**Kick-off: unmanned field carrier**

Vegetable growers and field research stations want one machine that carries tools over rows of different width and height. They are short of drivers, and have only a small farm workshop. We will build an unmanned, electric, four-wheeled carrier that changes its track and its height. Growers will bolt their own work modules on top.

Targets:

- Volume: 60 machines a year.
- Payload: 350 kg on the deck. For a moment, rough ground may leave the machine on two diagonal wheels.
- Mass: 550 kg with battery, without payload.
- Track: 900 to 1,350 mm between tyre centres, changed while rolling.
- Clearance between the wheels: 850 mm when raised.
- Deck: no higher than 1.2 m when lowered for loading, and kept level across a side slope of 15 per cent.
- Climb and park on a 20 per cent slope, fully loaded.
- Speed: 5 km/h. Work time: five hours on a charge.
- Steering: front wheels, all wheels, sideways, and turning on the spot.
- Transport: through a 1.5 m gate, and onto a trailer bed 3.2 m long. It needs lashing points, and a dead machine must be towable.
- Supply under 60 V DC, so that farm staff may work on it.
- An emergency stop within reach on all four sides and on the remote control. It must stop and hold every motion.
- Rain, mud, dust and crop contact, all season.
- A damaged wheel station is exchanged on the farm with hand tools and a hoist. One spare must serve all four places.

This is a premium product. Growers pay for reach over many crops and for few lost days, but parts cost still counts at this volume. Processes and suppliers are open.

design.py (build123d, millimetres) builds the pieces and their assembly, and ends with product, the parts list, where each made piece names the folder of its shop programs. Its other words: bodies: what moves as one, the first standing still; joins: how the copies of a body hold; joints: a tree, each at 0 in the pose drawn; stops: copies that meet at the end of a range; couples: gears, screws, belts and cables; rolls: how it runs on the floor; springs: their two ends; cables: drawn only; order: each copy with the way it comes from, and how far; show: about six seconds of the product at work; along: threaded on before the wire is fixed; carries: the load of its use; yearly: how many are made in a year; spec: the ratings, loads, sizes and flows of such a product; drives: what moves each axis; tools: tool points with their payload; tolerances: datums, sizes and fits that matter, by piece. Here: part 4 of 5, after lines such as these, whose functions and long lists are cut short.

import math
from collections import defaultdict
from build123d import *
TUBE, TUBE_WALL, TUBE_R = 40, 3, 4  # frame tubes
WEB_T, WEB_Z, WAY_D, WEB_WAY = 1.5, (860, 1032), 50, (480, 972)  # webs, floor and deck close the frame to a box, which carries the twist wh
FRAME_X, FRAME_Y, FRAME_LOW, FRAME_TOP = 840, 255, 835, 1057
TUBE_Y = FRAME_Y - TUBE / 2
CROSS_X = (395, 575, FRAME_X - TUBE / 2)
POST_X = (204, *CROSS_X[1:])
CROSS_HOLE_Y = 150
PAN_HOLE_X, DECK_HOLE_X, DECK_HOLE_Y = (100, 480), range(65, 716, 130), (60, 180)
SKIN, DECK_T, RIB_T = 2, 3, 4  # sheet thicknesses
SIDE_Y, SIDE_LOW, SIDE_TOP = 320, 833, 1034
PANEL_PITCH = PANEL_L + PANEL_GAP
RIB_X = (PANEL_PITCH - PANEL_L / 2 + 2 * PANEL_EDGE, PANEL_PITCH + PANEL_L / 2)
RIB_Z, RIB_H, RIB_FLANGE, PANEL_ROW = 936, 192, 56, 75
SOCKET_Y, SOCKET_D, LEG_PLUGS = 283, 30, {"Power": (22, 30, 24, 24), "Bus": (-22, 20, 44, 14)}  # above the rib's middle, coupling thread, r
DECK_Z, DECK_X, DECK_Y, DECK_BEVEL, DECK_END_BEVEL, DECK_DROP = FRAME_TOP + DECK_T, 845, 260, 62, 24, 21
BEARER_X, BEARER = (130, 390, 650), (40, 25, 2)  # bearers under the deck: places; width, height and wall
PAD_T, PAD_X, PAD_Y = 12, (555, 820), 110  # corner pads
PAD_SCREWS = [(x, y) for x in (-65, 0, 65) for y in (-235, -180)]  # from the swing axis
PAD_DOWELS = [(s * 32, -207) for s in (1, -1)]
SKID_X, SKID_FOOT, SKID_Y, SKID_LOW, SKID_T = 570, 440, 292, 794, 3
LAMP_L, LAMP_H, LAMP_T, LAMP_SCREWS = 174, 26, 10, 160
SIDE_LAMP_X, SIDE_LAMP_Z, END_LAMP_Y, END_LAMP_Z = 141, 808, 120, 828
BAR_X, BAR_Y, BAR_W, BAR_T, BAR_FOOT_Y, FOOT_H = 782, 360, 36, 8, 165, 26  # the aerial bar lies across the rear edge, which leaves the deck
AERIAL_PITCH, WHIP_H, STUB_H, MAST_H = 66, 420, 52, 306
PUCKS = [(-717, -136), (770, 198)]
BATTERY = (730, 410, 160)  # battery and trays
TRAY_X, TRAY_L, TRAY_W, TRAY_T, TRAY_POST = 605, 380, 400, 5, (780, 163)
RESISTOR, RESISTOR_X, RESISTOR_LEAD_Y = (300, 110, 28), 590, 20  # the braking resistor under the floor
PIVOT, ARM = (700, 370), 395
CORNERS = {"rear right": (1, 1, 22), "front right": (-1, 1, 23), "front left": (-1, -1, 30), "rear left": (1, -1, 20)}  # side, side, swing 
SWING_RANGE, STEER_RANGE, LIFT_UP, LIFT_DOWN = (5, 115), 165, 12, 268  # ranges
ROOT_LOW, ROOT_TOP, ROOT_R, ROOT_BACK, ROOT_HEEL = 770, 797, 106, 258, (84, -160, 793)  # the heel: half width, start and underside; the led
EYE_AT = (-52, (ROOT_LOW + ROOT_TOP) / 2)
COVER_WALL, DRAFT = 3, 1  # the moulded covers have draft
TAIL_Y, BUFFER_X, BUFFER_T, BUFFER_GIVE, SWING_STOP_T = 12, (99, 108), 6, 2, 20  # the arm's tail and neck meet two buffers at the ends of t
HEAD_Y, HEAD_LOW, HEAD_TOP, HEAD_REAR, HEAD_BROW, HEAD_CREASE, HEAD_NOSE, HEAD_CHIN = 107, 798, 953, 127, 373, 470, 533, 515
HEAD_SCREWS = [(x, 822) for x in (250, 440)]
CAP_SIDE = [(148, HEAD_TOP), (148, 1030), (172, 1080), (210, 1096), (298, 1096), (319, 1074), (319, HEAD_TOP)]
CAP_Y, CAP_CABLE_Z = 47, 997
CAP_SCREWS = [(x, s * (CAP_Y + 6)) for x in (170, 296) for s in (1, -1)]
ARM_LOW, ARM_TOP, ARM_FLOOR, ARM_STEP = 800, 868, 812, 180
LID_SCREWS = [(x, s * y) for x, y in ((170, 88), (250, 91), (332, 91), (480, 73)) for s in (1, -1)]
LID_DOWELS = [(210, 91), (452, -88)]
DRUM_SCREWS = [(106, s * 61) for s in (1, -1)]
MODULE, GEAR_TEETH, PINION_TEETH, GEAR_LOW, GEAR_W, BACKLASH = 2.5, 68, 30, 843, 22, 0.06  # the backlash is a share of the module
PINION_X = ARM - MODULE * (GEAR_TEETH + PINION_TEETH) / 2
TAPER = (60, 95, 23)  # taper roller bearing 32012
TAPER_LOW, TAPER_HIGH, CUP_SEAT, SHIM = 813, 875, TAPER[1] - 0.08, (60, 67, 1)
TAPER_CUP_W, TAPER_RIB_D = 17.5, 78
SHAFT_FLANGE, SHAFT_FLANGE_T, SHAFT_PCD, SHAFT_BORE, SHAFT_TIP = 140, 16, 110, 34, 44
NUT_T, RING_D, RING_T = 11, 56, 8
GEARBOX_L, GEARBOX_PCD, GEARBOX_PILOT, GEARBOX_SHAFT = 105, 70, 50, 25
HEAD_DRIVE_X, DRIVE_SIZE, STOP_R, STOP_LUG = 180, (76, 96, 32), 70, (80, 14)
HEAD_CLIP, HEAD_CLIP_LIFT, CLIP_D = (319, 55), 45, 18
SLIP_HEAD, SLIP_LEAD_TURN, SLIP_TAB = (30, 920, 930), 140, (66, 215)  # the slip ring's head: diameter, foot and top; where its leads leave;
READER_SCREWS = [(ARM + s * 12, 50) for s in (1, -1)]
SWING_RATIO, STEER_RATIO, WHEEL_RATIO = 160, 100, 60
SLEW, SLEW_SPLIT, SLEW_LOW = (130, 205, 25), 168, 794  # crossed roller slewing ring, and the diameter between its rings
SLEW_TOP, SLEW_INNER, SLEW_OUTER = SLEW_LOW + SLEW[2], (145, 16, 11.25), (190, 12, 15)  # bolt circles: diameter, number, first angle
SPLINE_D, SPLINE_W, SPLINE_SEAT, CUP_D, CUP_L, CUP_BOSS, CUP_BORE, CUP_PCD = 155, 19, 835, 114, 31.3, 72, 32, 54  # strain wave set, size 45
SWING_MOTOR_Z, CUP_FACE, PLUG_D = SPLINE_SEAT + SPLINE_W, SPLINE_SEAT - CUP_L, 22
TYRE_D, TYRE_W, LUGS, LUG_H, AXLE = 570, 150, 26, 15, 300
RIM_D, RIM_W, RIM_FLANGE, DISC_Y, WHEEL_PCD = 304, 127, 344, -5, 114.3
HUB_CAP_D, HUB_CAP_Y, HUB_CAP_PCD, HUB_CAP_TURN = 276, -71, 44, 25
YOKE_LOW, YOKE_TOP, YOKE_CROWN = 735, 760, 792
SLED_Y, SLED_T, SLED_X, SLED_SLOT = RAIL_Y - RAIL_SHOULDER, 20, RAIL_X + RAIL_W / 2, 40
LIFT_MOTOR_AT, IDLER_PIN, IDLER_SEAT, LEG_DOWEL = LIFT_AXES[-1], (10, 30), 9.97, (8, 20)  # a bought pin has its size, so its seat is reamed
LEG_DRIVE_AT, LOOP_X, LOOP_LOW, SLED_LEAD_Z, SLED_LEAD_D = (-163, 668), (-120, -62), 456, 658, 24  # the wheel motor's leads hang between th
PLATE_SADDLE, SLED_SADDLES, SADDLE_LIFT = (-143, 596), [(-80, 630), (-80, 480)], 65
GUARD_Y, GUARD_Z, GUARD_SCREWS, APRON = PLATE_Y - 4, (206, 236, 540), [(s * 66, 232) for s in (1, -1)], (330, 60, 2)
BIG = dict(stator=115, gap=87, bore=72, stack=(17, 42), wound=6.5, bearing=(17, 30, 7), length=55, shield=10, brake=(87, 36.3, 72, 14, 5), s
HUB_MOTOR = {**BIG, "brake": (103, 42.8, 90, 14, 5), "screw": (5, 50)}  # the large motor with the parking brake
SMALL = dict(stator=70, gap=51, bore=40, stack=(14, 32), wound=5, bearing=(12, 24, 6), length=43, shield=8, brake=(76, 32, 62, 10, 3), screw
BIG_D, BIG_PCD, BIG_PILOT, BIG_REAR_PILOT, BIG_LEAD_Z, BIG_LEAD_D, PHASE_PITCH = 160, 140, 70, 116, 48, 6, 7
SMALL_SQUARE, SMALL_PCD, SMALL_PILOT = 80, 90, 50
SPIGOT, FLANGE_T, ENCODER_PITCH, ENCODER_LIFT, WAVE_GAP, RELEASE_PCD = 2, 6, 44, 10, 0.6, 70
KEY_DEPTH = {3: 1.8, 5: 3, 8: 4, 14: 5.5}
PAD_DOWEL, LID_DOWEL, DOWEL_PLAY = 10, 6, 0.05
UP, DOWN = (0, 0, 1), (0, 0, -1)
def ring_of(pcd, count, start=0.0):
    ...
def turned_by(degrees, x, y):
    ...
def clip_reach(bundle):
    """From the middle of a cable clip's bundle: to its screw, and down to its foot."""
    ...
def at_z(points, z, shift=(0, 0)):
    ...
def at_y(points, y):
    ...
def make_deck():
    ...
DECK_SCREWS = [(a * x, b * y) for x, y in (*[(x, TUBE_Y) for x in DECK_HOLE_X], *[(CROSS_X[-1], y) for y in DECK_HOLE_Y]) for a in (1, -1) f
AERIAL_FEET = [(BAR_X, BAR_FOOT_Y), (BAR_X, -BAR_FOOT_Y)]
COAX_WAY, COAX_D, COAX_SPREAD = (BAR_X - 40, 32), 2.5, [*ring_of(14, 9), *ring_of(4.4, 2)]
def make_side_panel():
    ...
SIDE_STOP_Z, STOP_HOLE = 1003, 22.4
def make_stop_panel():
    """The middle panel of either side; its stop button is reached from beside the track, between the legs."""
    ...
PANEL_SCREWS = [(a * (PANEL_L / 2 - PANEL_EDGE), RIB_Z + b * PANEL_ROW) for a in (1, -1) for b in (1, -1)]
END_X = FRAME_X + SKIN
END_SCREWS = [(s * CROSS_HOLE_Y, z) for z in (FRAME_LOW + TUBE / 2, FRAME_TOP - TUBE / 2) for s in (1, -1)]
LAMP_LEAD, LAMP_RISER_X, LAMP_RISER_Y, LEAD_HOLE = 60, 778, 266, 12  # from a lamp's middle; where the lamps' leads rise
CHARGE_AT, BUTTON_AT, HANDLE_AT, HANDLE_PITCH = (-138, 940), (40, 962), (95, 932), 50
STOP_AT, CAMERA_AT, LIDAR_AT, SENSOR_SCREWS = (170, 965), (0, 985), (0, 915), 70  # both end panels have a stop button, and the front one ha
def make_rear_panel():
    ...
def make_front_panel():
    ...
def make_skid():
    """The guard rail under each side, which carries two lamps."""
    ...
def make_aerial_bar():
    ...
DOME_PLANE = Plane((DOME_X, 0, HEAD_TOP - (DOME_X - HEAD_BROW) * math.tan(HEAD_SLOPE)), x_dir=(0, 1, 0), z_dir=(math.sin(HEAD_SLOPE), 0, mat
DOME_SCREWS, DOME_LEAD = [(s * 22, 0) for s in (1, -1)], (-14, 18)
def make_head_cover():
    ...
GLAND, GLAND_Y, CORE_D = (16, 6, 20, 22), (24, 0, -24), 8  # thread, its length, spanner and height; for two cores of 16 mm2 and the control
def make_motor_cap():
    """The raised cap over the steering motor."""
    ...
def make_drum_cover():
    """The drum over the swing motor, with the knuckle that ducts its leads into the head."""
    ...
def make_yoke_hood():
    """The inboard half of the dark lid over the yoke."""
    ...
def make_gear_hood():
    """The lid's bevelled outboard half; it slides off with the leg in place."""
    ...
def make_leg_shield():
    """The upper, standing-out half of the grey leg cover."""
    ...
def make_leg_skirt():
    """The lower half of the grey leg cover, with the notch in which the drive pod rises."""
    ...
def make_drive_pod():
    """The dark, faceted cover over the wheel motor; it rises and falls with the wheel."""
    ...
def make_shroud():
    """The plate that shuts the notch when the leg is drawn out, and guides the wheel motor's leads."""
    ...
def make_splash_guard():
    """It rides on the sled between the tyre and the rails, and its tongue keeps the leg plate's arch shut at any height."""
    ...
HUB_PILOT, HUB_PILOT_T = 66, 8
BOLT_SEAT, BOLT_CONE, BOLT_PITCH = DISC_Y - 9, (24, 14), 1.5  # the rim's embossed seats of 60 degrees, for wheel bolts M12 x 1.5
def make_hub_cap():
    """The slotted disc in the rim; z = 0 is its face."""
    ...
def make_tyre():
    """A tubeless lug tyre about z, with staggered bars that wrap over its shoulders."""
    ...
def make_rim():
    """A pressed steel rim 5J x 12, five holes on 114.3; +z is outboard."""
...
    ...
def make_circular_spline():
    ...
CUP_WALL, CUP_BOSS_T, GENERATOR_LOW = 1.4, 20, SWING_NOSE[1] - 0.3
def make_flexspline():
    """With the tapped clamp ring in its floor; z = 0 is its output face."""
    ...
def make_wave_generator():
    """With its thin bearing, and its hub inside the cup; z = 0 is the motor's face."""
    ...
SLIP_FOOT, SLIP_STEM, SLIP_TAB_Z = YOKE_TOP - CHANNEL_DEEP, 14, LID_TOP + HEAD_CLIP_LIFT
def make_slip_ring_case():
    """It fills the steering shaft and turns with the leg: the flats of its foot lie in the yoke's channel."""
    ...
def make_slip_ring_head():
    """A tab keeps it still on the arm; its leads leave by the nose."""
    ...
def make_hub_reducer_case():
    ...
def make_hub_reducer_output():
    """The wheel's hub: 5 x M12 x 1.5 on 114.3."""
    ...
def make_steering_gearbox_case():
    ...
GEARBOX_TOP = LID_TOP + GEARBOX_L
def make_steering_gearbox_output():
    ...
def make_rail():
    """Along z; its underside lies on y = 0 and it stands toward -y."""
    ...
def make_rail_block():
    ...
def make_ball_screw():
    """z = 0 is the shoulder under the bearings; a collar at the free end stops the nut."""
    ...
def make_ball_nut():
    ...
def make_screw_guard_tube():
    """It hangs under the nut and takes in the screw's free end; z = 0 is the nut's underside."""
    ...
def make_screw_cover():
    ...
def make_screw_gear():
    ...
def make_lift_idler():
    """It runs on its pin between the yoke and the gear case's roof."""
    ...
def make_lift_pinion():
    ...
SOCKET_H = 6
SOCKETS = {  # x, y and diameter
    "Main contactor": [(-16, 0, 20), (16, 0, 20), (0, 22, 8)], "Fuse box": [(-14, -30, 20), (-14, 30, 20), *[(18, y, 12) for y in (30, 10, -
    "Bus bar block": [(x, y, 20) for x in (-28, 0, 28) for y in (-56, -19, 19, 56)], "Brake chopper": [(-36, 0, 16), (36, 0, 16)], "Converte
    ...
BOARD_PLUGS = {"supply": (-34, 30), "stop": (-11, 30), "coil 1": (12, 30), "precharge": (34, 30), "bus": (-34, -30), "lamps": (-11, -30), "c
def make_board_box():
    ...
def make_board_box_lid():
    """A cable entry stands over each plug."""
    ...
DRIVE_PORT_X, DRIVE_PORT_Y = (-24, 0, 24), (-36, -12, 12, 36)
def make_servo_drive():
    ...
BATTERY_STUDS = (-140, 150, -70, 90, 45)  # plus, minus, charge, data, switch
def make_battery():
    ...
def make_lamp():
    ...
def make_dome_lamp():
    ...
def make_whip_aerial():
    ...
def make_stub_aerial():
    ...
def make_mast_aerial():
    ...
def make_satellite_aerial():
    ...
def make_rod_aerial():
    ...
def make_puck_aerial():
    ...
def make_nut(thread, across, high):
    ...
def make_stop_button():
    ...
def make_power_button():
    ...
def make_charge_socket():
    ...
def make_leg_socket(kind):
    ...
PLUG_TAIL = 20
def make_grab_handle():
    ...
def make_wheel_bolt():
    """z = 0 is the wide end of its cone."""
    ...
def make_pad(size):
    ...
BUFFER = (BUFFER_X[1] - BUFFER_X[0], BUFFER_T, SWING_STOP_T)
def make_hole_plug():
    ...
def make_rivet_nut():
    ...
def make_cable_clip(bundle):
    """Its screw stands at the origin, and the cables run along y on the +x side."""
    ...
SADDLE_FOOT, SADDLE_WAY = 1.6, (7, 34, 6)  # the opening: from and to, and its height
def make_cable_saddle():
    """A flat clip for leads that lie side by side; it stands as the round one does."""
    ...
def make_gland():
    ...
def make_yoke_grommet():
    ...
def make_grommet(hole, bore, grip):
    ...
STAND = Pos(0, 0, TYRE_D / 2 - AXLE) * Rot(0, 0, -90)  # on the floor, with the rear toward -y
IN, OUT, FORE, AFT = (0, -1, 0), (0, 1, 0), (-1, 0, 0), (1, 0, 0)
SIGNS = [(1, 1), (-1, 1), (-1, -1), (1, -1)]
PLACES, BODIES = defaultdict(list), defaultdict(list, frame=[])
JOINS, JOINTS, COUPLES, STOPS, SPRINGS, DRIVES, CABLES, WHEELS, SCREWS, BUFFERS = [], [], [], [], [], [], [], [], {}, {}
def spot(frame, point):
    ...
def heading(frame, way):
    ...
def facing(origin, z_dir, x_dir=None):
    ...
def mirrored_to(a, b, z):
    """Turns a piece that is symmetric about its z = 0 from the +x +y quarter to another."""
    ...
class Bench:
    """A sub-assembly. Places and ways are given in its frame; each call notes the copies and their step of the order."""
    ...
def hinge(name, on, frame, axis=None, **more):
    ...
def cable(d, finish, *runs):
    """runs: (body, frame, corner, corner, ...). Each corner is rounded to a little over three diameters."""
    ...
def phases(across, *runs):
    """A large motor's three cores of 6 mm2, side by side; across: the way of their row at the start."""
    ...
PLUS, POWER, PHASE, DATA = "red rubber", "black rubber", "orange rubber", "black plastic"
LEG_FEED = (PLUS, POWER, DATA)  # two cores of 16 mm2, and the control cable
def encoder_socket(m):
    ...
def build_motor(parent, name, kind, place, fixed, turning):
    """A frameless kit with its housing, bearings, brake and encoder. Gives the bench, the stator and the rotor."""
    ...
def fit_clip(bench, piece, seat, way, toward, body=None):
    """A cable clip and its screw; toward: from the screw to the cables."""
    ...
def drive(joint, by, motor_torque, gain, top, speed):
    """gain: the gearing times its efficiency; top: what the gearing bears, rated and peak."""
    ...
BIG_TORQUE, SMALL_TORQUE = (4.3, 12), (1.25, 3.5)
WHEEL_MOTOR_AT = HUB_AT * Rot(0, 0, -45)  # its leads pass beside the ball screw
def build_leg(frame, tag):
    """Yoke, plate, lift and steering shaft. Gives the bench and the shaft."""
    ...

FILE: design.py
def build_corner(shop, tag, a, b, swing_angle):
    """One module, from the root bracket to the tyre."""
    swing, steer, pinion_body, wheel = f"{tag} swing", f"{tag} steer", f"{tag} pinion", f"{tag} wheel"
    arm_turn, leg_turn = 90 * b - a * b * (90 - swing_angle), 90 - 90 * b
    pivot = STAND * Pos(a * PIVOT[0], b * PIVOT[1])
    root, arm_frame = pivot * Rot(0, 0, leg_turn), pivot * Rot(0, 0, arm_turn)
    leg_frame = arm_frame * Pos(ARM, 0, 0) * Rot(0, 0, leg_turn - arm_turn)
    gear_turn = (leg_turn + 90 - arm_turn + 180) % 360 - 180  # 0 with the leg straight outboard of the arm
    hinge(swing, "frame", arm_frame * Pos(0, 0, ROOT_TOP), [0, 0, a * b], range=[end - swing_angle for end in SWING_RANGE])
    hinge(steer, swing, leg_frame * Pos(0, 0, TAPER_LOW), range=[s * STEER_RANGE - gear_turn for s in (-1, 1)])
    hinge(pinion_body, swing, arm_frame * Pos(PINION_X, 0, PINION_LOW))

    module, at_gear = Bench(f"{tag} module", arm_frame, swing), Pos(ARM, 0) * Rot(0, 0, gear_turn)
    arm = module.fit("Arm")
    taper = [("Taper cup", swing), ("Taper cone", steer)]
    low_cup, low_cone = module.unit(taper, facing((ARM, 0, TAPER_LOW + TAPER[2]), DOWN), DOWN, 50)
    module.fit("Shaft seal", facing((ARM, 0, ARM_LOW + 1), UP), DOWN, 20, press=arm)
    for x, y in LID_DOWELS:
        module.fit("Lid dowel", Pos(x, y, ARM_TOP - 10), UP, 20, press=arm)
    at_root, at_motor, rotor_body = Rot(0, 0, leg_turn - arm_turn), Pos(0, 0, SWING_MOTOR_Z), f"{tag} swing rotor"
    module.put([module.copy("Slewing ring inner", Pos(0, 0, SLEW_LOW)), module.copy("Slewing ring outer", at_root * Pos(0, 0, SLEW_LOW), "frame")], DOWN, 30)
    module.screws("Cap", 8, 25, at_z(ring_of(*SLEW_INNER), SPLINE_SEAT - SLEW_SINK), UP)

    ledge = Bench(f"{tag} ledge", root, "frame")
    bracket = ledge.fit("Root bracket")
    for p in PAD_DOWELS:
        ledge.fit("Pad dowel", Pos(*p, ROOT_SEAT - 20), UP, 30, press=bracket)
    ledge.fit("Tie-down eye", facing((-a * b * ROOT_R, *EYE_AT), (-a * b, 0, 0), UP), (-a * b, 0, 0), 20)
    module.take(ledge, DOWN, 60)
    ledge.steps = module.steps
    ledge.screws("Cap", 8, 30, at_z(ring_of(*SLEW_OUTER), ROOT_LOW + 10), DOWN)
    spline, _, generator = module.put([module.copy("Circular spline", Pos(0, 0, SPLINE_SEAT)), module.copy("Flexspline", at_root * Pos(0, 0, CUP_FACE), "frame"),
                                       module.copy("Wave generator", at_motor, rotor_body)])
    ledge.screws("Cap", 10, 40, at_z(ring_of(CUP_PCD, 8, 22.5), ROOT_LOW + 11), DOWN)
    motor, by = build_motor(module, "swing motor", "Swing", at_motor, swing, rotor_body)
    module.take(motor, UP, 50)
    module.screws("Cap", 8, 90, at_z(ring_of(BIG_PCD, 8, 22.5), SWING_MOTOR_Z + BIG["length"] + FLANGE_T), UP)
    module.fit("Generator washer", Pos(0, 0, SWING_MOTOR_Z + GENERATOR_LOW - 2), DOWN, 70, rotor_body)
    module.screws("Cap", 5, 12, [(0, 0, SWING_MOTOR_Z + GENERATOR_LOW - 2)], DOWN, rotor_body)
    ledge.fit("Hole plug", facing((0, 0, ROOT_LOW), DOWN), DOWN, 10, press=bracket)
    COUPLES.append({"follows": rotor_body, "drive": swing, "ratio": SWING_RATIO * a * b, "between": [generator, spline], "unit": True})
    STOPS.extend({"joint": swing, "at": end - swing_angle, "between": [arm, buffer]} for end, buffer in zip(SWING_RANGE, BUFFERS[a, b]))
    drive(swing, by, BIG_TORQUE, 0.65 * SWING_RATIO, (410, 1000), 15)

    leg, shaft = build_leg(leg_frame, tag)
    module.take(leg, DOWN, 140)
    outboard = [round(v, 5) for v in heading(at_gear, (9, 0, 0))]
    module.fit("Key 14x36", at_gear * Pos(TAPER[0] / 2 - KEY_DEPTH[SHAFT_KEY[0]], 0, SHAFT_KEY_Z), [outboard, (0, 0, 90)], body=steer, press=shaft)
    wheel_bench = module.aside("gear", at_gear, steer)
    gear = wheel_bench.fit("Steering gear")
    wheel_bench.screws("Cap", 10, 20, [(STOP_R, 0, GEAR_LOW)], DOWN)  # its head meets the lug in the arm
    module.take(wheel_bench, UP, 110)

    top = module.aside("lid")
    lid = top.fit("Gear lid")
    at_box, mesh = Pos(PINION_X, 0, GEARBOX_TOP), Rot(0, 0, (180 - (gear_turn - 180) * GEAR_TEETH) / PINION_TEETH)
    _, planet, sun = top.put([top.copy("Steering gearbox case", at_box), top.copy("Steering gearbox output", at_box * mesh, pinion_body),
                              top.copy("Steering gearbox input", at_box * Rot(0, 0, 180), f"{tag} steer rotor")], UP, 70)
    top.screws("Cap", 6, 16, at_z(ring_of(GEARBOX_PCD, 4, 45), ARM_TOP + 6.5, (PINION_X, 0)), DOWN)
    at_pinion = Pos(PINION_X, 0, PINION_LOW) * mesh
    top.fit("Key 8x32", at_pinion * Pos(GEARBOX_SHAFT / 2 - KEY_DEPTH[PINION_KEY[0]], 0, PINION_W / 2), [heading(mesh, (6, 0, 0)), (0, 0, -50)], body=pinion_body, press=planet)
    pinion = top.fit("Steering pinion", at_pinion, DOWN, 40, pinion_body)
    top.fit("Pinion washer", at_pinion * Pos(0, 0, -2), DOWN, 10, pinion_body)
    top.screws("Cap", 6, 16, [(PINION_X, 0, PINION_LOW - 2)], DOWN, pinion_body)
    motor, by = build_motor(top, "motor", "Small", at_box * Rot(0, 0, 180), swing, f"{tag} steer rotor")
    top.take(motor, UP, 60)
    top.screws("Cap", 5, 60, at_z(ring_of(SMALL_PCD, 4, 45), GEARBOX_TOP + brake_face(SMALL), (PINION_X, 0)), UP)
    module.take(top, UP, 100)
    module.screws("Cap", 8, 25, at_z(LID_SCREWS, LID_TOP), UP)
    module.fit("Bearing shim", Pos(ARM, 0, GEAR_HUB_TOP), UP, 60, steer)
    high_cup, _ = module.unit(taper, Pos(ARM, 0, TAPER_HIGH), UP, 60)
    module.fit("Top seal", Pos(ARM, 0, TAPER_HIGH + TAPER_CUP_W), UP, 30, press=lid)
    module.fit("Shaft nut", Pos(ARM, 0, LID_BOSS), UP, 30, steer)
    module.fit("Encoder ring", Pos(ARM, 0, THREAD_TOP), UP, 20, steer, glue=shaft)
    module.fit("Encoder reader", Pos(ARM, 0, LID_BOSS), UP, 30)
    module.screws("Cap", 3, 10, at_z(READER_SCREWS, LID_BOSS + 3), UP)
    JOINS.extend([[low_cup, arm, "press"], [high_cup, lid, "press"], [low_cone, shaft, "press"]])
    COUPLES.append({"follows": pinion_body, "drive": steer, "ratio": -GEAR_TEETH / PINION_TEETH, "between": [pinion, gear]})
    COUPLES.append({"follows": f"{tag} steer rotor", "drive": pinion_body, "ratio": STEER_RATIO, "between": [sun, planet], "unit": True})
    drive(steer, by, SMALL_TORQUE, 0.85 * STEER_RATIO * GEAR_TEETH / PINION_TEETH, (260, 420), 60)

    module.fit("Servo drive", Pos(HEAD_DRIVE_X, 0, LID_TOP))
    module.screws("Cap", 4, 12, at_z(ears(DRIVE_SIZE), LID_TOP + 3, (HEAD_DRIVE_X, 0)), UP)
    module.put([module.copy("Clip standoff", Pos(*p, LID_TOP)) for p in (HEAD_CLIP_SCREW, SLIP_TAB_SCREW)], UP, 220)
    fit_clip(module, "Cable clip", (*HEAD_CLIP_SCREW, LID_TOP + HEAD_CLIP_LIFT), UP, OUT)
    module.put([module.copy("Slip ring case", Pos(ARM, 0) * at_root * Rot(0, 0, CHANNEL_TURN), steer), module.copy("Slip ring head", Pos(ARM, 0))], UP, 190)
    module.screws("Button", 5, 10, [(*SLIP_TAB_SCREW, SLIP_TAB_Z + 2)], UP)
    module.fit("Drum cover", travel=130)
    module.screws("Cap", 5, 12, at_z(DRUM_SCREWS, ARM_TOP + COVER_WALL), UP)
    head = module.aside("head")
    head.clinch(head.fit("Head cover"), at_z(CAP_SCREWS, HEAD_TOP - SKIN), DOWN)
    cap, outward = head.aside("cap"), (-math.cos(math.radians(DRAFT)), 0, math.sin(math.radians(DRAFT)))
    cap.fit("Motor cap")
    for y in GLAND_Y:
        seat = facing((CAP_SIDE[0][0] + (CAP_CABLE_Z - HEAD_TOP) * math.tan(math.radians(DRAFT)), y, CAP_CABLE_Z), outward, OUT) * Rot(0, 0, 90)
        cap.fit("Cable gland", seat, outward, 20)
        cap.fit("Gland nut", seat * Pos(0, 0, -COVER_WALL - 3), [tuple(Vector(outward) * -12), (0, 0, -70)])
    head.take(cap, UP, 20)
    head.screws("Button", 4, 8, at_z(CAP_SCREWS, HEAD_TOP + COVER_WALL), UP)
    head.fit("Dome lamp", DOME_PLANE.location, tuple(DOME_PLANE.z_dir), 20)
    head.screws("Button", 4, 8, [DOME_PLANE.from_local_coords((*p, -SKIN)) for p in DOME_SCREWS], tuple(-DOME_PLANE.z_dir))
    module.take(head, UP, 300)
    for s in (1, -1):
        module.screws("Button", 5, 10, at_y(HEAD_SCREWS, s * HEAD_Y), (0, s, 0))

    hub = Bench(f"{tag} hub", leg_frame * facing((0, 0, AXLE), OUT, UP), wheel)
    hub.steps = module.steps
    _, tyre = hub.put([hub.copy("Rim", Pos()), hub.copy("Tyre", Rot(90 - 90 * b, 0, 0))], DOWN, 150)
    hub.put([hub.copy("Wheel bolt", facing(p, DOWN)) for p in at_z(ring_of(WHEEL_PCD, 5), BOLT_SEAT)], DOWN, 30)
    hub.put([hub.copy("Long standoff", facing(p, DOWN)) for p in at_z(ring_of(HUB_CAP_PCD, 5), DISC_Y - HUB_PILOT_T)], DOWN, 20)
    hub.fit("Hub cap", Pos(0, 0, HUB_CAP_Y), DOWN, 60)
    hub.screws("Button", 5, 10, at_z(ring_of(HUB_CAP_PCD, 5), HUB_CAP_Y), DOWN)
    WHEELS.append([wheel, tyre])

    shop.take(module, [(0, 0, -14), (a * 60, b * 300, 0)])
    ledge.steps = shop.steps
    ledge.screws("Cap", 12, 30, at_z(PAD_SCREWS, ROOT_HEEL[2] + 12), DOWN)
    wire_corner(tag, a, b, arm_frame, leg_frame)


def wire_corner(tag, a, b, arm_frame, leg_frame):
    body, arm, leg, sled = ("frame", STAND), (f"{tag} swing", arm_frame), (f"{tag} steer", leg_frame), (f"{tag} lift", leg_frame)
    port, (rear, mid, front), pair = LID_TOP + DRIVE_SIZE[2] + SOCKET_H, (HEAD_DRIVE_X + x for x in DRIVE_PORT_X), CORE_D / 2 + 0.2
    for finish, y, kind, apart, peak, plug in zip(LEG_FEED, GLAND_Y, ("Power", "Power", "Bus"), (pair, -pair, 0), (1022, 1022, 1002), (12, 12, -12)):
        dz, _, reach, _ = LEG_PLUGS[kind]
        start = (a * (RIB_X[1] + reach), b * SOCKET_Y - a * b * apart)
        cable(CORE_D, finish, (*body, (*start, RIB_Z + dz + PLUG_TAIL), (*start, peak)), (*arm, (10, y, peak - 6), (100, y, CAP_CABLE_Z), (mid + 4, y, CAP_CABLE_Z), (mid, plug + apart, 950), (mid, plug + apart, port)))
    lead, eye = SWING_MOTOR_Z + BIG_LEAD_Z, SWING_MOTOR_Z + encoder_socket(BIG)
    phases(OUT, (*arm, (BIG["stator"] / 2, 0, lead), (94, 0, lead), (116, 12, 942.5), (rear, 12, 942.5), (rear, 12, port)))
    cable(4, DATA, (*arm, (22, 0, eye), (51, -10, eye), (53, -12, 938), (rear, -12, 938), (rear, -12, port)))
    lead, eye = GEARBOX_TOP + SMALL_LEAD_Z, GEARBOX_TOP + encoder_socket(SMALL)
    cable(6, PHASE, (*arm, (PINION_X - 34, 0, lead), (front, 0, lead), (front, 12, 960), (front, 12, port)))
    cable(4, DATA, (*arm, (PINION_X - 22, 0, eye), (front + 6, -12, eye), (front, -12, 990), (front, -12, port)))
    cable(4, DATA, (*arm, (ARM - 8, 50, LID_BOSS + 14), (340, 74, LID_BOSS + 14), (220, 74, 936), (rear, 36, 936), (rear, 36, port)))
    dome = [tuple(DOME_PLANE.from_local_coords((*DOME_LEAD, z))) for z in (0, -12)]
    cable(3, DATA, (*arm, *dome, (360, -64, 933), (240, -64, 933), (mid, -36, 933), (mid, -36, port)))

    # The leg's feed goes on from the head drive to the slip ring's head, and from its foot to the leg drive; none of it twists.
    plug_y, (left, centre, right) = WING_FACE + DRIVE_SIZE[2] + SOCKET_H, (LEG_DRIVE_AT[0] + x for x in DRIVE_PORT_X)
    bottom_row, low, middle, _ = (LEG_DRIVE_AT[1] + z for z in DRIVE_PORT_Y)
    channel = lambda r, side, z: (*turned_by(CHANNEL_TURN, r, side), z)
    nose = lambda r, side: tuple(Vector(ARM, 0, sum(SLIP_HEAD[1:]) / 2) + turned_by(SLIP_LEAD_TURN, r, side))
    in_head, on_yoke = (z + clip_reach(CLIP_D)[1] for z in (LID_TOP + HEAD_CLIP_LIFT, YOKE_TOP))
    starts, ends, bunch = [(front, 36 - pair), (front, 36 + pair), (mid, 36)], [centre + pair, centre - pair, left], [(-pair, -2.4), (0, 4.8), (pair, -2.4)]
    for finish, start, end, (across, up), row, (*drop, _) in zip(LEG_FEED, starts, ends, bunch, (-2 * pair, 0, 2 * pair), at_z(LEAD_SPREAD, 0, YOKE_LEAD)):
        y, z, level = HEAD_CLIP[1] + across, in_head + up, on_yoke + up
        cable(CORE_D, finish, (*arm, (*start, port), (*start, 944), (262, y + 2, z + 2), (HEAD_CLIP[0] - 18, y, z), (HEAD_CLIP[0] + 19, y, z), nose(44, -row), nose(24, -row)))
        cable(CORE_D, finish, (*leg, channel(SHAFT_BORE / 2, row, 750), channel(76, row, 750), channel(116, row, level), channel(YOKE_CLIP_R - 16, across, level), channel(YOKE_CLIP_R + 16, across, level),
                               (*drop, YOKE_TOP + 26), (*drop, YOKE_LOW - 22), (end, drop[1], middle), (end, plug_y, middle)))
    x, y = LIFT_MOTOR_AT
    lead, eye = YOKE_LOW - SMALL_LEAD_Z, YOKE_LOW - encoder_socket(SMALL)
    cable(6, PHASE, (*leg, (x, y + 34, lead), (x, 218, lead), (left, 218, low), (left, plug_y, low)))
    cable(4, DATA, (*leg, (x, y + 22, eye), (x, 210, eye), (left, 210, bottom_row), (left, plug_y, bottom_row)))

    # The wheel motor's leads hang in a loop between sled and shroud, which gives the lift its stroke.
    on_motor, lift = lambda *p: spot(WHEEL_MOTOR_AT, p), SADDLE_FOOT + SADDLE_WAY[2] / 2
    (fixed, moving), inside, outside, held = LOOP_X, SLED_Y - lift, SLED_FACE + lift, WING_FACE + SADDLE_LIFT + lift
    lead, (upper, lower) = on_motor(BIG["stator"] / 2, 0, BIG_LEAD_Z), (z for _, z in SLED_SADDLES)

    def loop(out):
        """From the sled's saddle to the plate's, this far outside the loop's middle line."""
        bottom, round_off = LOOP_LOW - out, 17 + 0.6 * out
        return ([(moving + out, outside, bottom + round_off), (moving + out - round_off, outside, bottom), (fixed - out + round_off, outside, bottom), (fixed - out, outside, bottom + round_off)],
                [(fixed - out, held, PLATE_SADDLE[1] - 20), (fixed - out, held, PLATE_SADDLE[1] + 14)])

    hanging, rising = loop(0)
    phases((math.sqrt(0.5), 0, math.sqrt(0.5)), (*sled, lead, (-67, lead[1], AXLE + 67), (moving, inside, lower - 30), (moving, inside, upper - 30), (moving, inside - 4, SLED_LEAD_Z + 2),
                                                 (moving, outside + 2, SLED_LEAD_Z + 2), (moving, outside, upper + 8), *hanging), (*leg, *rising, (right, held, low), (right, plug_y, low)))
    (hanging, rising), eye = loop(13), encoder_socket(HUB_MOTOR)
    cable(4, DATA, (*sled, on_motor(22, 0, eye), on_motor(70, 0, eye), (-24, outside + 6, 410), (-24, outside, upper + 24), (moving + 13, outside, upper + 24), *hanging), (*leg, *rising, (centre, held, low), (centre, plug_y, low)))


def build_frame(shop):
    low, high = FRAME_LOW + TUBE / 2, FRAME_TOP - TUBE / 2
    lower = {1: shop.fit("Long tube", Pos(0, TUBE_Y, low) * Rot(180, 0, 0))}
    cross = {(a, x): shop.fit("Cross tube", facing((a * x, 0, low), (a, 0, 0) if x == CROSS_X[-1] else UP, OUT), weld=lower[1]) for x in CROSS_X for a in (1, -1)}
    lower[-1] = shop.fit("Long tube", Pos(0, -TUBE_Y, low) * Rot(180, 0, 0), IN, 50, weld=list(cross.values()))
    pads, stops = {}, {}
    for a, b in SIGNS:
        pads[a, b] = shop.fit("Corner pad", mirrored_to(a, b, FRAME_LOW - PAD_T / 2) * Pos(*PIVOT), DOWN, 30, weld=[lower[b], *[cross[a, x] for x in CROSS_X[1:]]])
        at_stop = mirrored_to(a, b, FRAME_LOW + SWING_STOP_T / 2) * Pos(*PIVOT)
        stops[a, b] = at_stop, shop.fit("Swing stop", at_stop, UP, 30, weld=pads[a, b])
    floor = shop.aside("floor")
    pan = floor.fit("Belly pan", Pos(0, 0, FRAME_LOW - WEB_T), weld=[*lower.values(), *cross.values(), *pads.values()])
    floor.clinch(pan, at_z(RESISTOR_SCREWS, FRAME_LOW), UP)
    shop.take(floor, DOWN, 60)
    upper, posts, ends = {}, {}, {}
    for b in (1, -1):
        posts[b] = [shop.fit("Post", facing((a * x, b * TUBE_Y, (low + high) / 2), (0, b, 0), UP), weld=lower[b]) for x in POST_X for a in (1, -1)]
        upper[b] = shop.fit("Top tube", Pos(0, b * TUBE_Y, high), weld=posts[b])
    for a in (1, -1):
        ends[a] = shop.fit("End tube", Pos(a * CROSS_X[-1], 0, high) * Rot(0, 0, a * 90), weld=list(upper.values()))
    webs = [shop.fit("Side web", facing((0, b * WEB_Y, 0), (0, -b, 0), (b, 0, 0)), UP, 210, weld=[lower[b], upper[b], *posts[b][:4]]) for b in (1, -1)]
    for a in (1, -1):
        shop.fit("Bulkhead", facing((a * (WEB_X - WEB_T), 0, 0), (a, 0, 0), (0, a, 0)), UP, 210, weld=[cross[a, CROSS_X[-1]], ends[a], *webs])
    for a, b in SIGNS:
        for x in RIB_X:
            shop.fit("Rib", mirrored_to(a, b, RIB_Z) * Pos(x, 0, 0), (0, b, 0), 30, weld=[lower[b], upper[b]])
    for b in (1, -1):
        nuts = shop.put([shop.copy("Rivet nut", facing((a * x, b * TUBE_Y, FRAME_LOW), DOWN)) for x in PAN_HOLE_X for a in (1, -1)], DOWN, 20)
        JOINS.extend([nut, lower[b], "crimp"] for nut in nuts)
    nuts = shop.put([shop.copy("Rivet nut", Pos(*p, FRAME_TOP)) for p in DECK_SCREWS], UP, 20)
    JOINS.extend([nut, upper[y / TUBE_Y] if abs(y) == TUBE_Y else ends[x / CROSS_X[-1]], "crimp"] for nut, (x, y) in zip(nuts, DECK_SCREWS))
    middle = sum(BUFFER_X) / 2
    for corner, (at_stop, stop) in stops.items():
        BUFFERS[corner] = [shop.fit("Swing buffer", at_stop * Pos(*face(middle, BUFFER_T / 2)) * Rot(0, 0, end), UP, 30, glue=stop) for face, end in zip((at_neck, at_tail), SWING_RANGE)]


TRAY_Z = FRAME_LOW + TUBE


def tray_frame(end):
    return Rot(0, 0, 90 - 90 * end) * Pos(TRAY_X, 0, TRAY_Z)


def build_electrics(shop):
    for a, b in SIGNS:
        for kind, (dz, *_) in LEG_PLUGS.items():
            seat = facing((a * RIB_X[1], b * SOCKET_Y, RIB_Z + dz), (a, 0, 0), UP)
            shop.fit(f"{kind} socket", seat, (a, 0, 0), 30)
            shop.fit("Socket nut", seat * Pos(0, 0, -RIB_T - 4), (-a, 0, 0), 25)
            shop.fit(f"{kind} plug", seat, (a, 0, 0), 20)
            shop.fit("Rib grommet", facing((a * RIB_X[0], b * SOCKET_Y, RIB_Z + dz), (a, 0, 0)), (a, 0, 0), 12)
        shop.fit("Web grommet", facing((a * WEB_WAY[0], b * WEB_Y, WEB_WAY[1]), (0, b, 0)), (0, b, 0), 12)
    for a, piece, spots in ((1, "Web grommet", (CHARGE_AT, BUTTON_AT, STOP_AT)), (-1, "Web grommet", (STOP_AT,)), (-1, "Pan grommet", (CAMERA_AT, LIDAR_AT))):
        shop.put([shop.copy(piece, facing((a * WEB_X, a * y, z), (a, 0, 0))) for y, z in spots], (a, 0, 0), 12)
    shop.put([shop.copy("Pan grommet", facing(p, DOWN)) for p in at_z(PAN_LEAD_HOLES + RESISTOR_LEADS, FRAME_LOW - WEB_T)], DOWN, 10)
    shop.fit("Braking resistor", facing((RESISTOR_X, 0, FRAME_LOW - WEB_T), DOWN, AFT), DOWN, 40)
    shop.screws("Cap", 4, 8, at_z(RESISTOR_SCREWS, FRAME_LOW - WEB_T - 3), DOWN)
    shop.fit("Battery", Pos(0, 0, FRAME_LOW + 5), UP, 230)
    shop.screws("Cap", 6, 12, [(a * CROSS_X[0], b * CROSS_HOLE_Y, TRAY_Z + 6) for a, b in SIGNS], UP)
    shop.put([shop.copy("Tray standoff", Pos(a * TRAY_POST[0], b * TRAY_POST[1], FRAME_LOW)) for a, b in SIGNS], UP, 20)
    for end, piece in ((1, "Power tray"), (-1, "Computer tray")):
        bench = shop.aside(piece.lower(), tray_frame(end))
        bench.fit(piece)
        bench.put([bench.copy("Tray grommet", Pos(*p, TRAY_T)) for p in TRAY_LEAD_HOLES[end]], UP, 10)
        for name, (side, middles, size) in UNITS.items():
            for middle in middles * (side == end):
                bench.fit(name, Pos(*middle, TRAY_T), UP, 20)
                bench.screws("Cap", 4, 8, at_z(ears(size), TRAY_T + 3, middle), UP)
        if end > 0:
            bench.fit("Board box", Pos(*BOARD_AT, TRAY_T), UP, 20)
            bench.screws("Cap", 4, 8, at_z(ears(BOARD_BOX), TRAY_T + 3, BOARD_AT), UP)
            bench.fit("Safety board", Pos(*BOARD_AT, TRAY_T + BOARD_LIFT), UP, 50)
            bench.screws("Cap", 3, 8, at_z(BOARD_HOLES, TRAY_T + BOARD_LIFT + BOARD_T, BOARD_AT), UP)
            bench.fit("Board box lid", Pos(*BOARD_AT, TRAY_T + BOARD_BOX[2]), UP, 20)
            bench.screws("Cap", 4, 12, at_z(BOX_SCREWS, TRAY_T + BOARD_BOX[2] + BOX_WALL, BOARD_AT), UP)
        shop.take(bench, UP, 200)
        bench.steps = shop.steps
        bench.screws("Button", 6, 12, at_z(TRAY_SCREWS, TRAY_T), UP)


def fit_lamp(bench, seat, way):
    bench.fit("Lamp", seat, way, 20)
    bench.screws("Button", 4, 16, [tuple((seat * Pos(*p, LAMP_T)).position) for p in ring_of(LAMP_SCREWS, 2)], way)


def fit_in_panel(bench, piece, at, way=AFT):
    seat = facing(at, way, Vector(UP).cross(Vector(way)))
    bench.fit(piece, seat, way, 50)
    bench.fit(f"{piece} nut", seat * Pos(0, 0, -SKIN - 4), tuple(-Vector(way)), 50)


def close_ends(shop):
    for turn, piece in ((0, "Rear panel"), (180, "Front panel")):
        bench = shop.aside(piece.lower(), Rot(0, 0, turn))
        bench.clinch(bench.fit(piece), [(FRAME_X, s * END_LAMP_Y + k * LAMP_SCREWS / 2, END_LAMP_Z) for s, k in SIGNS], FORE)
        for s in (1, -1):
            fit_lamp(bench, facing((END_X, s * END_LAMP_Y, END_LAMP_Z), AFT, OUT), AFT)
        fit_in_panel(bench, "Stop button", (END_X, *STOP_AT))
        if turn:
            for sensor, (y, z) in (("Depth camera", CAMERA_AT), ("Lidar", LIDAR_AT)):
                bench.fit(sensor, facing((END_X, y, z), AFT, OUT), AFT, 20)
                bench.screws("Button", 4, 10, [(FRAME_X, y + s * SENSOR_SCREWS / 2, z) for s in (1, -1)], FORE)
        else:
            fit_in_panel(bench, "Charge socket", (END_X, *CHARGE_AT))
            fit_in_panel(bench, "Power button", (END_X, *BUTTON_AT))
            bench.fit("Grab handle", facing((END_X, *HANDLE_AT), AFT, OUT), AFT, 20)
            bench.screws("Button", 4, 10, [(FRAME_X, HANDLE_AT[0], HANDLE_AT[1] + s * HANDLE_PITCH / 2) for s in (1, -1)], FORE)
        shop.take(bench, FORE if turn else AFT, 260)
        bench.steps = shop.steps
        bench.screws("Button", 6, 10, [(END_X, y, z) for y, z in END_SCREWS], AFT)


def close_sides(shop):
    for turn in (0, 180):
        side = shop.aside(f"side {turn}", Rot(0, 0, turn))
        side.clinch(side.fit("Skid"), [(s * SIDE_LAMP_X + k * LAMP_SCREWS / 2, SKID_Y - SKID_T, SIDE_LAMP_Z) for s, k in SIGNS], IN)
        shop.take(side, DOWN, 40)
        side.steps = shop.steps
        side.screws("Button", 8, 25, [(s * x, TUBE_Y, FRAME_LOW - WEB_T - SKID_T) for x in PAN_HOLE_X for s in (1, -1)], DOWN)
        for s in (1, -1):
            side.fit("Skid grommet", facing((s * (SIDE_LAMP_X - LAMP_LEAD), LAMP_RISER_Y, FRAME_LOW - WEB_T - SKID_T), DOWN), DOWN, 12)
            fit_lamp(side, facing((s * SIDE_LAMP_X, SKID_Y, SIDE_LAMP_Z), OUT, AFT), OUT)
        for k in (-1, 0, 1):
            if k:
                side.fit("Side panel", Pos(k * PANEL_PITCH, 0, 0), OUT, 10)
            else:
                panel = side.aside("stop panel")
                panel.fit("Stop panel")
                fit_in_panel(panel, "Stop button", (0, SIDE_Y, SIDE_STOP_Z), OUT)
                side.take(panel, OUT, 60)
            side.screws("Button", 5, 10, [(k * PANEL_PITCH + x, SIDE_Y, z) for x, z in PANEL_SCREWS], OUT)


BAR_Z = DECK_Z + FOOT_H
BAR_AERIALS = dict(zip(range(-5, 6), ["Satellite aerial", "Stub aerial", "Stub aerial", "Rod aerial"] + ["Whip aerial"] * 4 + ["Mast aerial", "Stub aerial", "Satellite aerial"]))


def close_deck(shop):
    bench = shop.aside("deck")
    deck = bench.fit("Deck")
    for x in (a * x for x in BEARER_X for a in (1, -1)):
        bench.fit("Deck bearer", Pos(x, 0, FRAME_TOP - BEARER[1] / 2) * Rot(0, 0, 90), DOWN, 30, weld=deck)
    bench.fit("Deck seal", Pos(*COAX_WAY, DECK_Z), UP, 20, press=deck)
    for p in PUCKS:
        bench.fit("Puck aerial", Pos(*p, DECK_Z), UP, 10, glue=deck)
    bench.put([bench.copy("Bar spacer", Pos(*p, DECK_Z)) for p in AERIAL_FEET], UP, 10)
    bench.fit("Aerial bar", Pos(BAR_X, 0, BAR_Z), UP, 20)
    bench.screws("Cap", 6, 45, at_z(AERIAL_FEET, BAR_Z + BAR_T), UP)
    bench.put([bench.copy("Lock nut M6", facing(p, DOWN)) for p in at_z(AERIAL_FEET, FRAME_TOP)], DOWN, 20)
    bench.put([bench.copy(piece, Pos(BAR_X, k * AERIAL_PITCH, BAR_Z + BAR_T)) for k, piece in BAR_AERIALS.items()], UP, 12)
    shop.take(bench, UP, 80)
    shop.screws("Button", 8, 20, at_z(DECK_SCREWS, DECK_Z), UP)

def wire_body():
    def port(name, k, copy=0):
        end, middles, size = UNITS[name]
        return spot(tray_frame(end), (middles[copy][0] + SOCKETS[name][k][0], middles[copy][1] + SOCKETS[name][k][1], TRAY_T + size[2] + SOCKET_H))

    def board(name):
        return spot(tray_frame(1), (BOARD_AT[0] + BOARD_PLUGS[name][0], BOARD_AT[1] + BOARD_PLUGS[name][1], TRAY_T + BOARD_LIFT + BOARD_T))

    def beside(point, dy):
        return point[0], point[1] + dy, point[2]

    def lay(d, finish, lead_in, end, top):
        """From the corners of lead_in, level at top, and down into a socket."""
        cable(d, finish, ("frame", STAND, *lead_in, (*end[:2], top), end))

    def hop(d, finish, start, end, top):
        lay(d, finish, up_from(start, top), end, top)

    def up_from(start, top):
        return [start, (*start[:2], top)]

    def channel(b, kind, spot_in_hole):
        """A line along one side of the battery, through the grommets in the two middle ribs."""
        return b * (SOCKET_Y + spot_in_hole[0]), RIB_Z + LEG_PLUGS[kind][0] + spot_in_hole[1]

    def through_web(a, b, y):
        """From the channel at y into the body, by the next free place in that web's hole."""
        dx, dz = next(places[a, b])
        return [(a * WEB_WAY[0] + dx, along, WEB_WAY[1] + dz) for along in (y, b * 160)]

    def inward(a, b, line):
        return [(a * 330, *line), *through_web(a, b, line[0])]

    def past_battery(d, finish, lead_in, end, b, line):
        a = 1 if end[0] > 0 else -1
        lay(d, finish, [*lead_in, *inward(-a, b, line)[::-1], *inward(a, b, line)], end, over)

    def side_stop(b):
        """From the stop button on that side; the two share a plug on the safety relay."""
        line = channel(b, "Power", (10, 3))
        lay(5, DATA, [*[(x, b * y, SIDE_STOP_Z) for x, y in ((0, SIDE_Y - 42), (0, FRAME_Y - 5), (-70, FRAME_Y + 7))], (-170, *line), *inward(-1, b, line)], beside(port("Safety relay", 2), b * 2.6), over)

    places = {corner: iter([(0, 0), *ring_of(17.6, 6), *ring_of(34.6, 12, 15)]) for corner in SIGNS}
    stud_x, stud_z, over, pair = BATTERY[0] / 2 + 10, FRAME_LOW + 5 + BATTERY[2] - 24, 1006, CORE_D / 2 + 0.2
    plus, minus, charge, data, switch = ((stud_x, y, stud_z) for y in BATTERY_STUDS)
    behind = lambda a, at, depth, run: [(a * (END_X - depth), a * at[0], at[1]), (a * (END_X - depth - run), a * at[0], at[1])]
    lay(14, PLUS, [plus], port("Fuse box", 0), stud_z)
    for start, end in ((port("Fuse box", 1), port("Main contactor", 1)), (port("Main contactor", 0), port("Main contactor", 0, 1)), (port("Main contactor", 1, 1), port("Bus bar block", 7))):
        hop(14, PLUS, start, end, over)
    lay(14, POWER, [minus, (stud_x + 170, minus[1], stud_z)], port("Bus bar block", 10), stud_z)
    for finish, (x, y) in zip(LEG_FEED, RESISTOR_LEADS):
        apart, under = math.copysign(3.2, y), FRAME_LOW - 24
        hop(6, finish, beside(port("Bus bar block", 3), apart), beside(port("Brake chopper", 0), apart), 956)
        lay(6, finish, [(RESISTOR_X + RESISTOR[0] / 2, y, under), (x, y, under), (x, y, 968)], beside(port("Brake chopper", 1), apart), 968)
    for k in (0, 1):
        hop(5, DATA, port("Main contactor", 2, k), board(f"coil {k + 1}"), 984)
    hop(3, PLUS, port("Fuse box", 3), board("precharge"), 960)
    hop(3, PLUS, port("Bus bar block", 5), board("precharge"), 950)
    hop(5, POWER, port("Bus bar block", 1), port("Fuse box", 2), 950)
    lay(11, POWER, [*behind(1, CHARGE_AT, 30, 50), (660, CHARGE_AT[0], 990)], port("Fuse box", 5), 990)
    lay(11, POWER, [charge, (stud_x + 40, charge[1], stud_z)], port("Fuse box", 4), stud_z)
    cable(4, DATA, ("frame", STAND, *behind(1, BUTTON_AT, 30, 40), (700, switch[1], 1018), (stud_x + 45, switch[1], 1018), (stud_x + 25, switch[1], stud_z), switch))
    lay(5, DATA, [data, (stud_x + 25, data[1], stud_z), (stud_x + 45, 70, 1020)], board("bus"), 1020)
    hop(4, POWER, port("Radio", 0), port("Satellite receiver", 0), 955)
    for k, end in ((1, port("Motion computer", 0)), (2, port("Safety relay", 0)), (3, port("Junction box", 9))):
        hop(6, POWER, port("Converter", k), end, 980)
    for name in ("Navigation computer", "Network switch"):
        hop(5, POWER, port("Motion computer", 0), port(name, 0), 980)
    for a, b in ((("Navigation computer", 1), ("Network switch", 3)), (("Motion computer", 1), ("Network switch", 4)), (("Inertial unit", 0), ("Navigation computer", 2)),
                 *[(("Motion computer", 4 + k), ("Junction box", 4 + k)) for k in range(4)]):
        hop(5, DATA, port(*a), port(*b), 972)
    hop(CORE_D, DATA, port("Safety relay", 5), port("Junction box", 8), 994)
    lay(5, DATA, behind(-1, CAMERA_AT, 0, 60), port("Navigation computer", 4), CAMERA_AT[1])
    lay(5, DATA, [*behind(-1, LIDAR_AT, 0, 66), (-776, 0, 975)], port("Network switch", 5), 975)
    lay(5, DATA, [*behind(-1, STOP_AT, 42, 30), (-740, -STOP_AT[0], over)], beside(port("Safety relay", 1), -2.6), over)
    side_stop(1)

    upper, lower = [(5, -1.5), (-6, -6.5), (0, -9)], [(3.6, 3.3), (3.6, -3.3)]
    for d, finish, lead_in, end, b, kind, in_hole in (
            (8, POWER, up_from(port("Fuse box", 2), over), port("Converter", 0), 1, "Power", upper[0]), (5, POWER, up_from(port("Converter", 4), over), board("supply"), 1, "Power", upper[1]),
            (5, POWER, up_from(port("Converter", 5), over), port("Radio", 0), 1, "Power", upper[2]), (5, DATA, up_from(port("Radio", 1), over), port("Motion computer", 2), 1, "Bus", lower[0]),
            (5, DATA, up_from(port("Satellite receiver", 0), over), port("Navigation computer", 3), 1, "Bus", lower[1]), (5, DATA, up_from(board("bus"), over), port("Motion computer", 3), -1, "Bus", lower[0]),
            (5, DATA, up_from(port("Radio", 12), over), port("Safety relay", 3), -1, "Power", upper[1]), (5, DATA, up_from(board("stop"), over), port("Safety relay", 4), -1, "Power", upper[2])):
        past_battery(d, finish, lead_in, end, b, channel(b, kind, in_hole))
    for j, ((a, b), k) in enumerate(zip(SIGNS, (11, 6, 4, 8))):
        for finish, kind, apart, in_hole in zip(LEG_FEED, ("Power", "Power", "Bus"), (pair, -pair, 0), ((pair, 7.4), (-pair, 7.4), (-3.8, 0))):
            end = beside(port("Bus bar block", k), apart) if apart else port("Junction box", j)
            socket, side = (a * (RIB_X[1] - 18), *channel(b, kind, (apart, 0))), 1 if end[0] > 0 else -1
            way = through_web(a, b, socket[1]) if side == a else [(a * 330, *channel(b, kind, in_hole)), *inward(side, b, channel(b, kind, in_hole))]
            lay(CORE_D, finish, [socket, (a * 555, *socket[1:]), *way], end, over)
    hop(4, DATA, board("lamps"), port("Lamp splitter", 0), 976)
    outlets = (port("Lamp splitter", k) for k in range(1, 9))
    for b in (1, -1):
        x, y, lines = SIDE_LAMP_X - LAMP_LEAD, b * (END_LAMP_Y - LAMP_LEAD), [channel(b, "Power", p) for p in ((-10.5, 0), (-7, -0.5), (-3.5, 0))]
        for a, line in zip((-1, 1), lines):
            lay(3, DATA, [(a * x, b * SKID_Y, SIDE_LAMP_Z), (a * x, b * LAMP_RISER_Y, SIDE_LAMP_Z), (a * x, b * LAMP_RISER_Y, line[1]), (a * x + 60, *line), *inward(1, b, line)], next(outlets), over)
        riser = lambda a: [(a * END_X, y, END_LAMP_Z), (a * LAMP_RISER_X, y, END_LAMP_Z - 6), (a * LAMP_RISER_X, y, over)]
        lay(3, DATA, riser(1), next(outlets), over)
        past_battery(3, DATA, riser(-1), next(outlets), b, lines[2])
    side_stop(-1)
    past_battery(5, DATA, [*behind(1, STOP_AT, 42, 30), (740, STOP_AT[0], over)], beside(port("Safety relay", 1), 2.6), 1, channel(1, "Bus", (0, 9)))
    studs = [(BAR_X, k * AERIAL_PITCH, BAR_Z - 2) for k in BAR_AERIALS]
    ends = [port("Satellite receiver", 1), *[port("Radio", k) for k in range(2, 11)], port("Satellite receiver", 2)]
    for (x, y, z), (dx, dy), end in zip(studs, COAX_SPREAD, ends):
        run, way = DECK_Z + 7, (COAX_WAY[0] + dx, COAX_WAY[1] + dy)
        aside = [(BAR_X - abs(y) / 8, y * 0.95 + 2, run)] if abs(y) > BAR_FOOT_Y else []
        lay(COAX_D, DATA, [(x, y, z), (x, y, run), *aside, (*way, run + 5), (*way, 990)], end, 960)
    for (x, y), end in zip(PUCKS, (port("Navigation computer", 5), port("Radio", 11))):
        lay(COAX_D, DATA, [(x, y, DECK_Z), (x, y, 990)], end, 975)


SHOP = Bench("body", STAND, "frame")
build_frame(SHOP)
build_electrics(SHOP)
close_ends(SHOP)
close_sides(SHOP)
for corner, sizes in CORNERS.items():
    build_corner(SHOP, corner, *sizes)
close_deck(SHOP)
wire_body()


def copies(name, piece):
    return [place * piece for place in PLACES[name]]


if __name__ == "__main__":
    assembly = Compound(children=[
        *copies("Long tube", make_long_tube()),  # Long tube
        *copies("Top tube", make_top_tube()),  # Top tube
        *copies("End tube", make_end_tube()),  # End tube
        *copies("Side web", make_side_web()),  # Side web
        *copies("Bulkhead", make_bulkhead()),  # Bulkhead
        *copies("Cross tube", make_cross_tube()),  # Cross tube
        *copies("Post", make_post()),  # Post
        *copies("Rib", make_rib()),  # Rib
        *copies("Corner pad", make_corner_pad()),  # Corner pad
        *copies("Swing stop", make_swing_stop()),  # Swing stop
        *copies("Deck", make_deck()),  # Deck
        *copies("Deck bearer", make_deck_bearer()),  # Deck bearer
        *copies("Side panel", make_side_panel()),  # Side panel
        *copies("Stop panel", make_stop_panel()),  # Stop panel
        *copies("Rear panel", make_rear_panel()),  # Rear panel
        *copies("Front panel", make_front_panel()),  # Front panel
        *copies("Belly pan", make_belly_pan()),  # Belly pan
        *copies("Skid", make_skid()),  # Skid
        *copies("Aerial bar", make_aerial_bar()),  # Aerial bar
        *copies("Power tray", make_power_tray()),  # Power tray
        *copies("Computer tray", make_computer_tray()),  # Computer tray
        *copies("Safety board", make_safety_board()),  # Safety board
        *copies("Root bracket", make_root_bracket()),  # Root bracket
        *copies("Arm", make_arm()),  # Arm
        *copies("Gear lid", make_gear_lid()),  # Gear lid
        *copies("Steering shaft", make_steering_shaft()),  # Steering shaft
        *copies("Steering gear", make_steering_gear()),  # Steering gear
        *copies("Steering pinion", make_steering_pinion()),  # Steering pinion
        *copies("Drum cover", make_drum_cover()),  # Drum cover
        *copies("Head cover", make_head_cover()),  # Head cover
        *copies("Motor cap", make_motor_cap()),  # Motor cap
        *copies("Yoke", make_yoke()),  # Yoke
        *copies("Knee", make_knee()),  # Knee
        *copies("Leg plate", make_leg_plate()),  # Leg plate
        *copies("Sled", make_sled()),  # Sled
        *copies("Nut bridge", make_nut_bridge()),  # Nut bridge
        *copies("Bearing retainer", make_bearing_retainer()),  # Bearing retainer
        *copies("Gear case", make_gear_case()),  # Gear case
        *copies("Yoke hood", make_yoke_hood()),  # Yoke hood
        *copies("Gear hood", make_gear_hood()),  # Gear hood
        *copies("Leg shield", make_leg_shield()),  # Leg shield
        *copies("Leg skirt", make_leg_skirt()),  # Leg skirt
        *copies("Shroud", make_shroud()),  # Shroud
        *copies("Splash guard", make_splash_guard()),  # Splash guard
        *copies("Drive pod", make_drive_pod()),  # Drive pod
        *copies("Hub cap", make_hub_cap()),  # Hub cap
        *copies("Large motor housing", make_large_motor_housing()),  # Large motor housing
        *copies("Swing motor shield", make_swing_motor_shield()),  # Swing motor shield
        *copies("Swing motor shaft", make_swing_motor_shaft()),  # Swing motor shaft
        *copies("Wheel motor shield", make_wheel_motor_shield()),  # Wheel motor shield
        *copies("Wheel motor shaft", make_wheel_motor_shaft()),  # Wheel motor shaft
        *copies("Small motor housing", make_small_motor_housing()),  # Small motor housing
        *copies("Small motor shield", make_small_motor_shield()),  # Small motor shield
        *copies("Small motor shaft", make_small_motor_shaft()),  # Small motor shaft
        *copies("Magnet holder", make_magnet_holder()),  # Magnet holder
        *copies("Encoder spacer", make_encoder_spacer()),  # Encoder spacer
        *copies("Tyre", make_tyre()),  # Tyre
        *copies("Rim", make_rim()),  # Rim
        *copies("Wheel bolt", make_wheel_bolt()),  # Wheel bolt
        *copies("Taper cup", make_taper_cup()),  # Taper cup
        *copies("Taper cone", make_taper_cone()),  # Taper cone
        *copies("Shaft seal", make_shaft_seal()),  # Shaft seal
        *copies("Top seal", make_top_seal()),  # Top seal
        *copies("Motor encoder", make_motor_encoder()),  # Motor encoder
        *copies("Encoder reader", make_encoder_reader()),  # Encoder reader
        *copies("Slewing ring inner", make_slewing_inner()),  # Slewing ring inner
        *copies("Slewing ring outer", make_slewing_outer()),  # Slewing ring outer
        *copies("Circular spline", make_circular_spline()),  # Circular spline
        *copies("Flexspline", make_flexspline()),  # Flexspline
        *copies("Wave generator", make_wave_generator()),  # Wave generator
        *copies("Swing buffer", make_pad(BUFFER)),  # Swing buffer
        *copies("Slip ring case", make_slip_ring_case()),  # Slip ring case
        *copies("Slip ring head", make_slip_ring_head()),  # Slip ring head
        *copies("Hub reducer case", make_hub_reducer_case()),  # Hub reducer case
        *copies("Hub reducer output", make_hub_reducer_output()),  # Hub reducer output
        *copies("Steering gearbox case", make_steering_gearbox_case()),  # Steering gearbox case
        *copies("Steering gearbox output", make_steering_gearbox_output()),  # Steering gearbox output
        *copies("Rail", make_rail()),  # Rail
        *copies("Rail block", make_rail_block()),  # Rail block
        *copies("Ball screw", make_ball_screw()),  # Ball screw
        *copies("Ball nut", make_ball_nut()),  # Ball nut
        *copies("Screw guard tube", make_screw_guard_tube()),  # Screw guard tube
        *copies("Screw cover", make_screw_cover()),  # Screw cover
        *copies("Screw gear", make_screw_gear()),  # Screw gear
        *copies("Lift idler", make_lift_idler()),  # Lift idler
        *copies("Lift pinion", make_lift_pinion()),  # Lift pinion
        *copies("Apron", make_pad(APRON)),  # Apron
        *copies("Servo drive", make_servo_drive()),  # Servo drive
        *copies("Battery", make_battery()),  # Battery
        *copies("Lamp", make_lamp()),  # Lamp
        *copies("Dome lamp", make_dome_lamp()),  # Dome lamp
        *copies("Whip aerial", make_whip_aerial()),  # Whip aerial
        *copies("Stub aerial", make_stub_aerial()),  # Stub aerial
        *copies("Mast aerial", make_mast_aerial()),  # Mast aerial
        *copies("Satellite aerial", make_satellite_aerial()),  # Satellite aerial
        *copies("Rod aerial", make_rod_aerial()),  # Rod aerial
        *copies("Puck aerial", make_puck_aerial()),  # Puck aerial
        *copies("Stop button", make_stop_button()),  # Stop button
        *copies("Power button", make_power_button()),  # Power button
        *copies("Charge socket", make_charge_socket()),  # Charge socket
        *copies("Power socket", make_leg_socket("Power")),  # Power socket
        *copies("Bus socket", make_leg_socket("Bus")),  # Bus socket
        *copies("Grab handle", make_grab_handle()),  # Grab handle
        *copies("Board box", make_board_box()),  # Board box
        *copies("Board box lid", make_board_box_lid()),  # Board box lid
        *copies("Yoke grommet", make_yoke_grommet()),  # Yoke grommet
        *copies("Large stator", make_stator(BIG)),  # Large stator
        *copies("Large rotor", make_rotor(BIG)),  # Large rotor
        *copies("Large wave washer", make_wave_washer(BIG)),  # Large wave washer
        *copies("Large motor bearing outer ring", make_bearing_outer(*BIG["bearing"])),  # Large motor bearing outer ring
        *copies("Large motor bearing inner ring", make_bearing_inner(*BIG["bearing"])),  # Large motor bearing inner ring
        *copies("Small stator", make_stator(SMALL)),  # Small stator
        *copies("Small rotor", make_rotor(SMALL)),  # Small rotor
        *copies("Small wave washer", make_wave_washer(SMALL)),  # Small wave washer
        *copies("Small motor bearing outer ring", make_bearing_outer(*SMALL["bearing"])),  # Small motor bearing outer ring
        *copies("Small motor bearing inner ring", make_bearing_inner(*SMALL["bearing"])),  # Small motor bearing inner ring
        *copies("Wheel brake", make_brake(HUB_MOTOR)),  # Wheel brake
        *copies("Wheel brake disc", make_brake_disc(HUB_MOTOR)),  # Wheel brake disc
        *copies("Swing brake", make_brake(BIG)),  # Swing brake
        *copies("Swing brake disc", make_brake_disc(BIG)),  # Swing brake disc
        *copies("Small brake", make_brake(SMALL)),  # Small brake
        *copies("Small brake disc", make_brake_disc(SMALL)),  # Small brake disc
        *copies("Wheel brake cover ring", make_ring(HUB_MOTOR["brake"][0], HUB_MOTOR["brake"][0] + 4, 18)),  # Wheel brake cover ring
        *copies("Small brake cover ring", make_ring(SMALL["brake"][0], SMALL["brake"][0] + 4, 18)),  # Small brake cover ring
        *copies("Bearing shim", make_ring(SHIM[0] + 0.1, *SHIM[1:])),  # Bearing shim
        *copies("Rivet nut", make_rivet_nut()),  # Rivet nut
        *copies("Cable clip", make_cable_clip(CLIP_D)),  # Cable clip
        *copies("Cable saddle", make_cable_saddle()),  # Cable saddle
        *copies("Cable gland", make_gland()),  # Cable gland
        *copies("Gland nut", make_nut(GLAND[0], GLAND[2], 3)),  # Gland nut
        *copies("Hole plug", make_hole_plug()),  # Hole plug
        *copies("Rib grommet", make_grommet(SOCKET_D + 0.4, SOCKET_D - 4, RIB_T)),  # Rib grommet
        *copies("Web grommet", make_grommet(WAY_D, WAY_D - 6, WEB_T)),  # Web grommet
        *copies("Clip standoff", make_standoff(5, 8, HEAD_CLIP_LIFT, 8)),  # Clip standoff
        *copies("Hub reducer input", make_input_sleeve(BIG_NOSE, -3)),  # Hub reducer input
        *copies("Steering gearbox input", make_input_sleeve(SMALL_NOSE, SMALL_STEP - 0.5)),  # Steering gearbox input
        *copies("Screw bearing outer ring", make_bearing_outer(*SCREW_BEARING)),  # Screw bearing outer ring
        *copies("Screw bearing inner ring", make_bearing_inner(*SCREW_BEARING)),  # Screw bearing inner ring
        *copies("Encoder magnet", make_magnet()),  # Encoder magnet
        *copies("Encoder ring", make_ring(SHAFT_TIP, RING_D, RING_T)),  # Encoder ring
        *copies("Shaft nut", make_lock_nut(TAPER[0], 80, NUT_T)),  # Shaft nut
        *copies("Gear nut", make_lock_nut(SCREW_BEARING[0], 25, 5)),  # Gear nut
        *copies("Gear washer", make_ring(4.3, 16, 1)),  # Gear washer
        *copies("Generator washer", make_ring(5.3, 20, 2)),  # Generator washer
        *copies("Pinion washer", make_ring(6.6, 32, 2)),  # Pinion washer
        *copies("Pad dowel", make_dowel(PAD_DOWEL, 30)),  # Pad dowel
        *copies("Lid dowel", make_dowel(LID_DOWEL, 20)),  # Lid dowel
        *copies("Leg dowel", make_dowel(*LEG_DOWEL)),  # Leg dowel
        *copies("Idler pin", make_dowel(*IDLER_PIN)),  # Idler pin
        *copies("Hood standoff", make_standoff(4, 7, YOKE_CROWN - SKIN - YOKE_TOP, 8)),  # Hood standoff
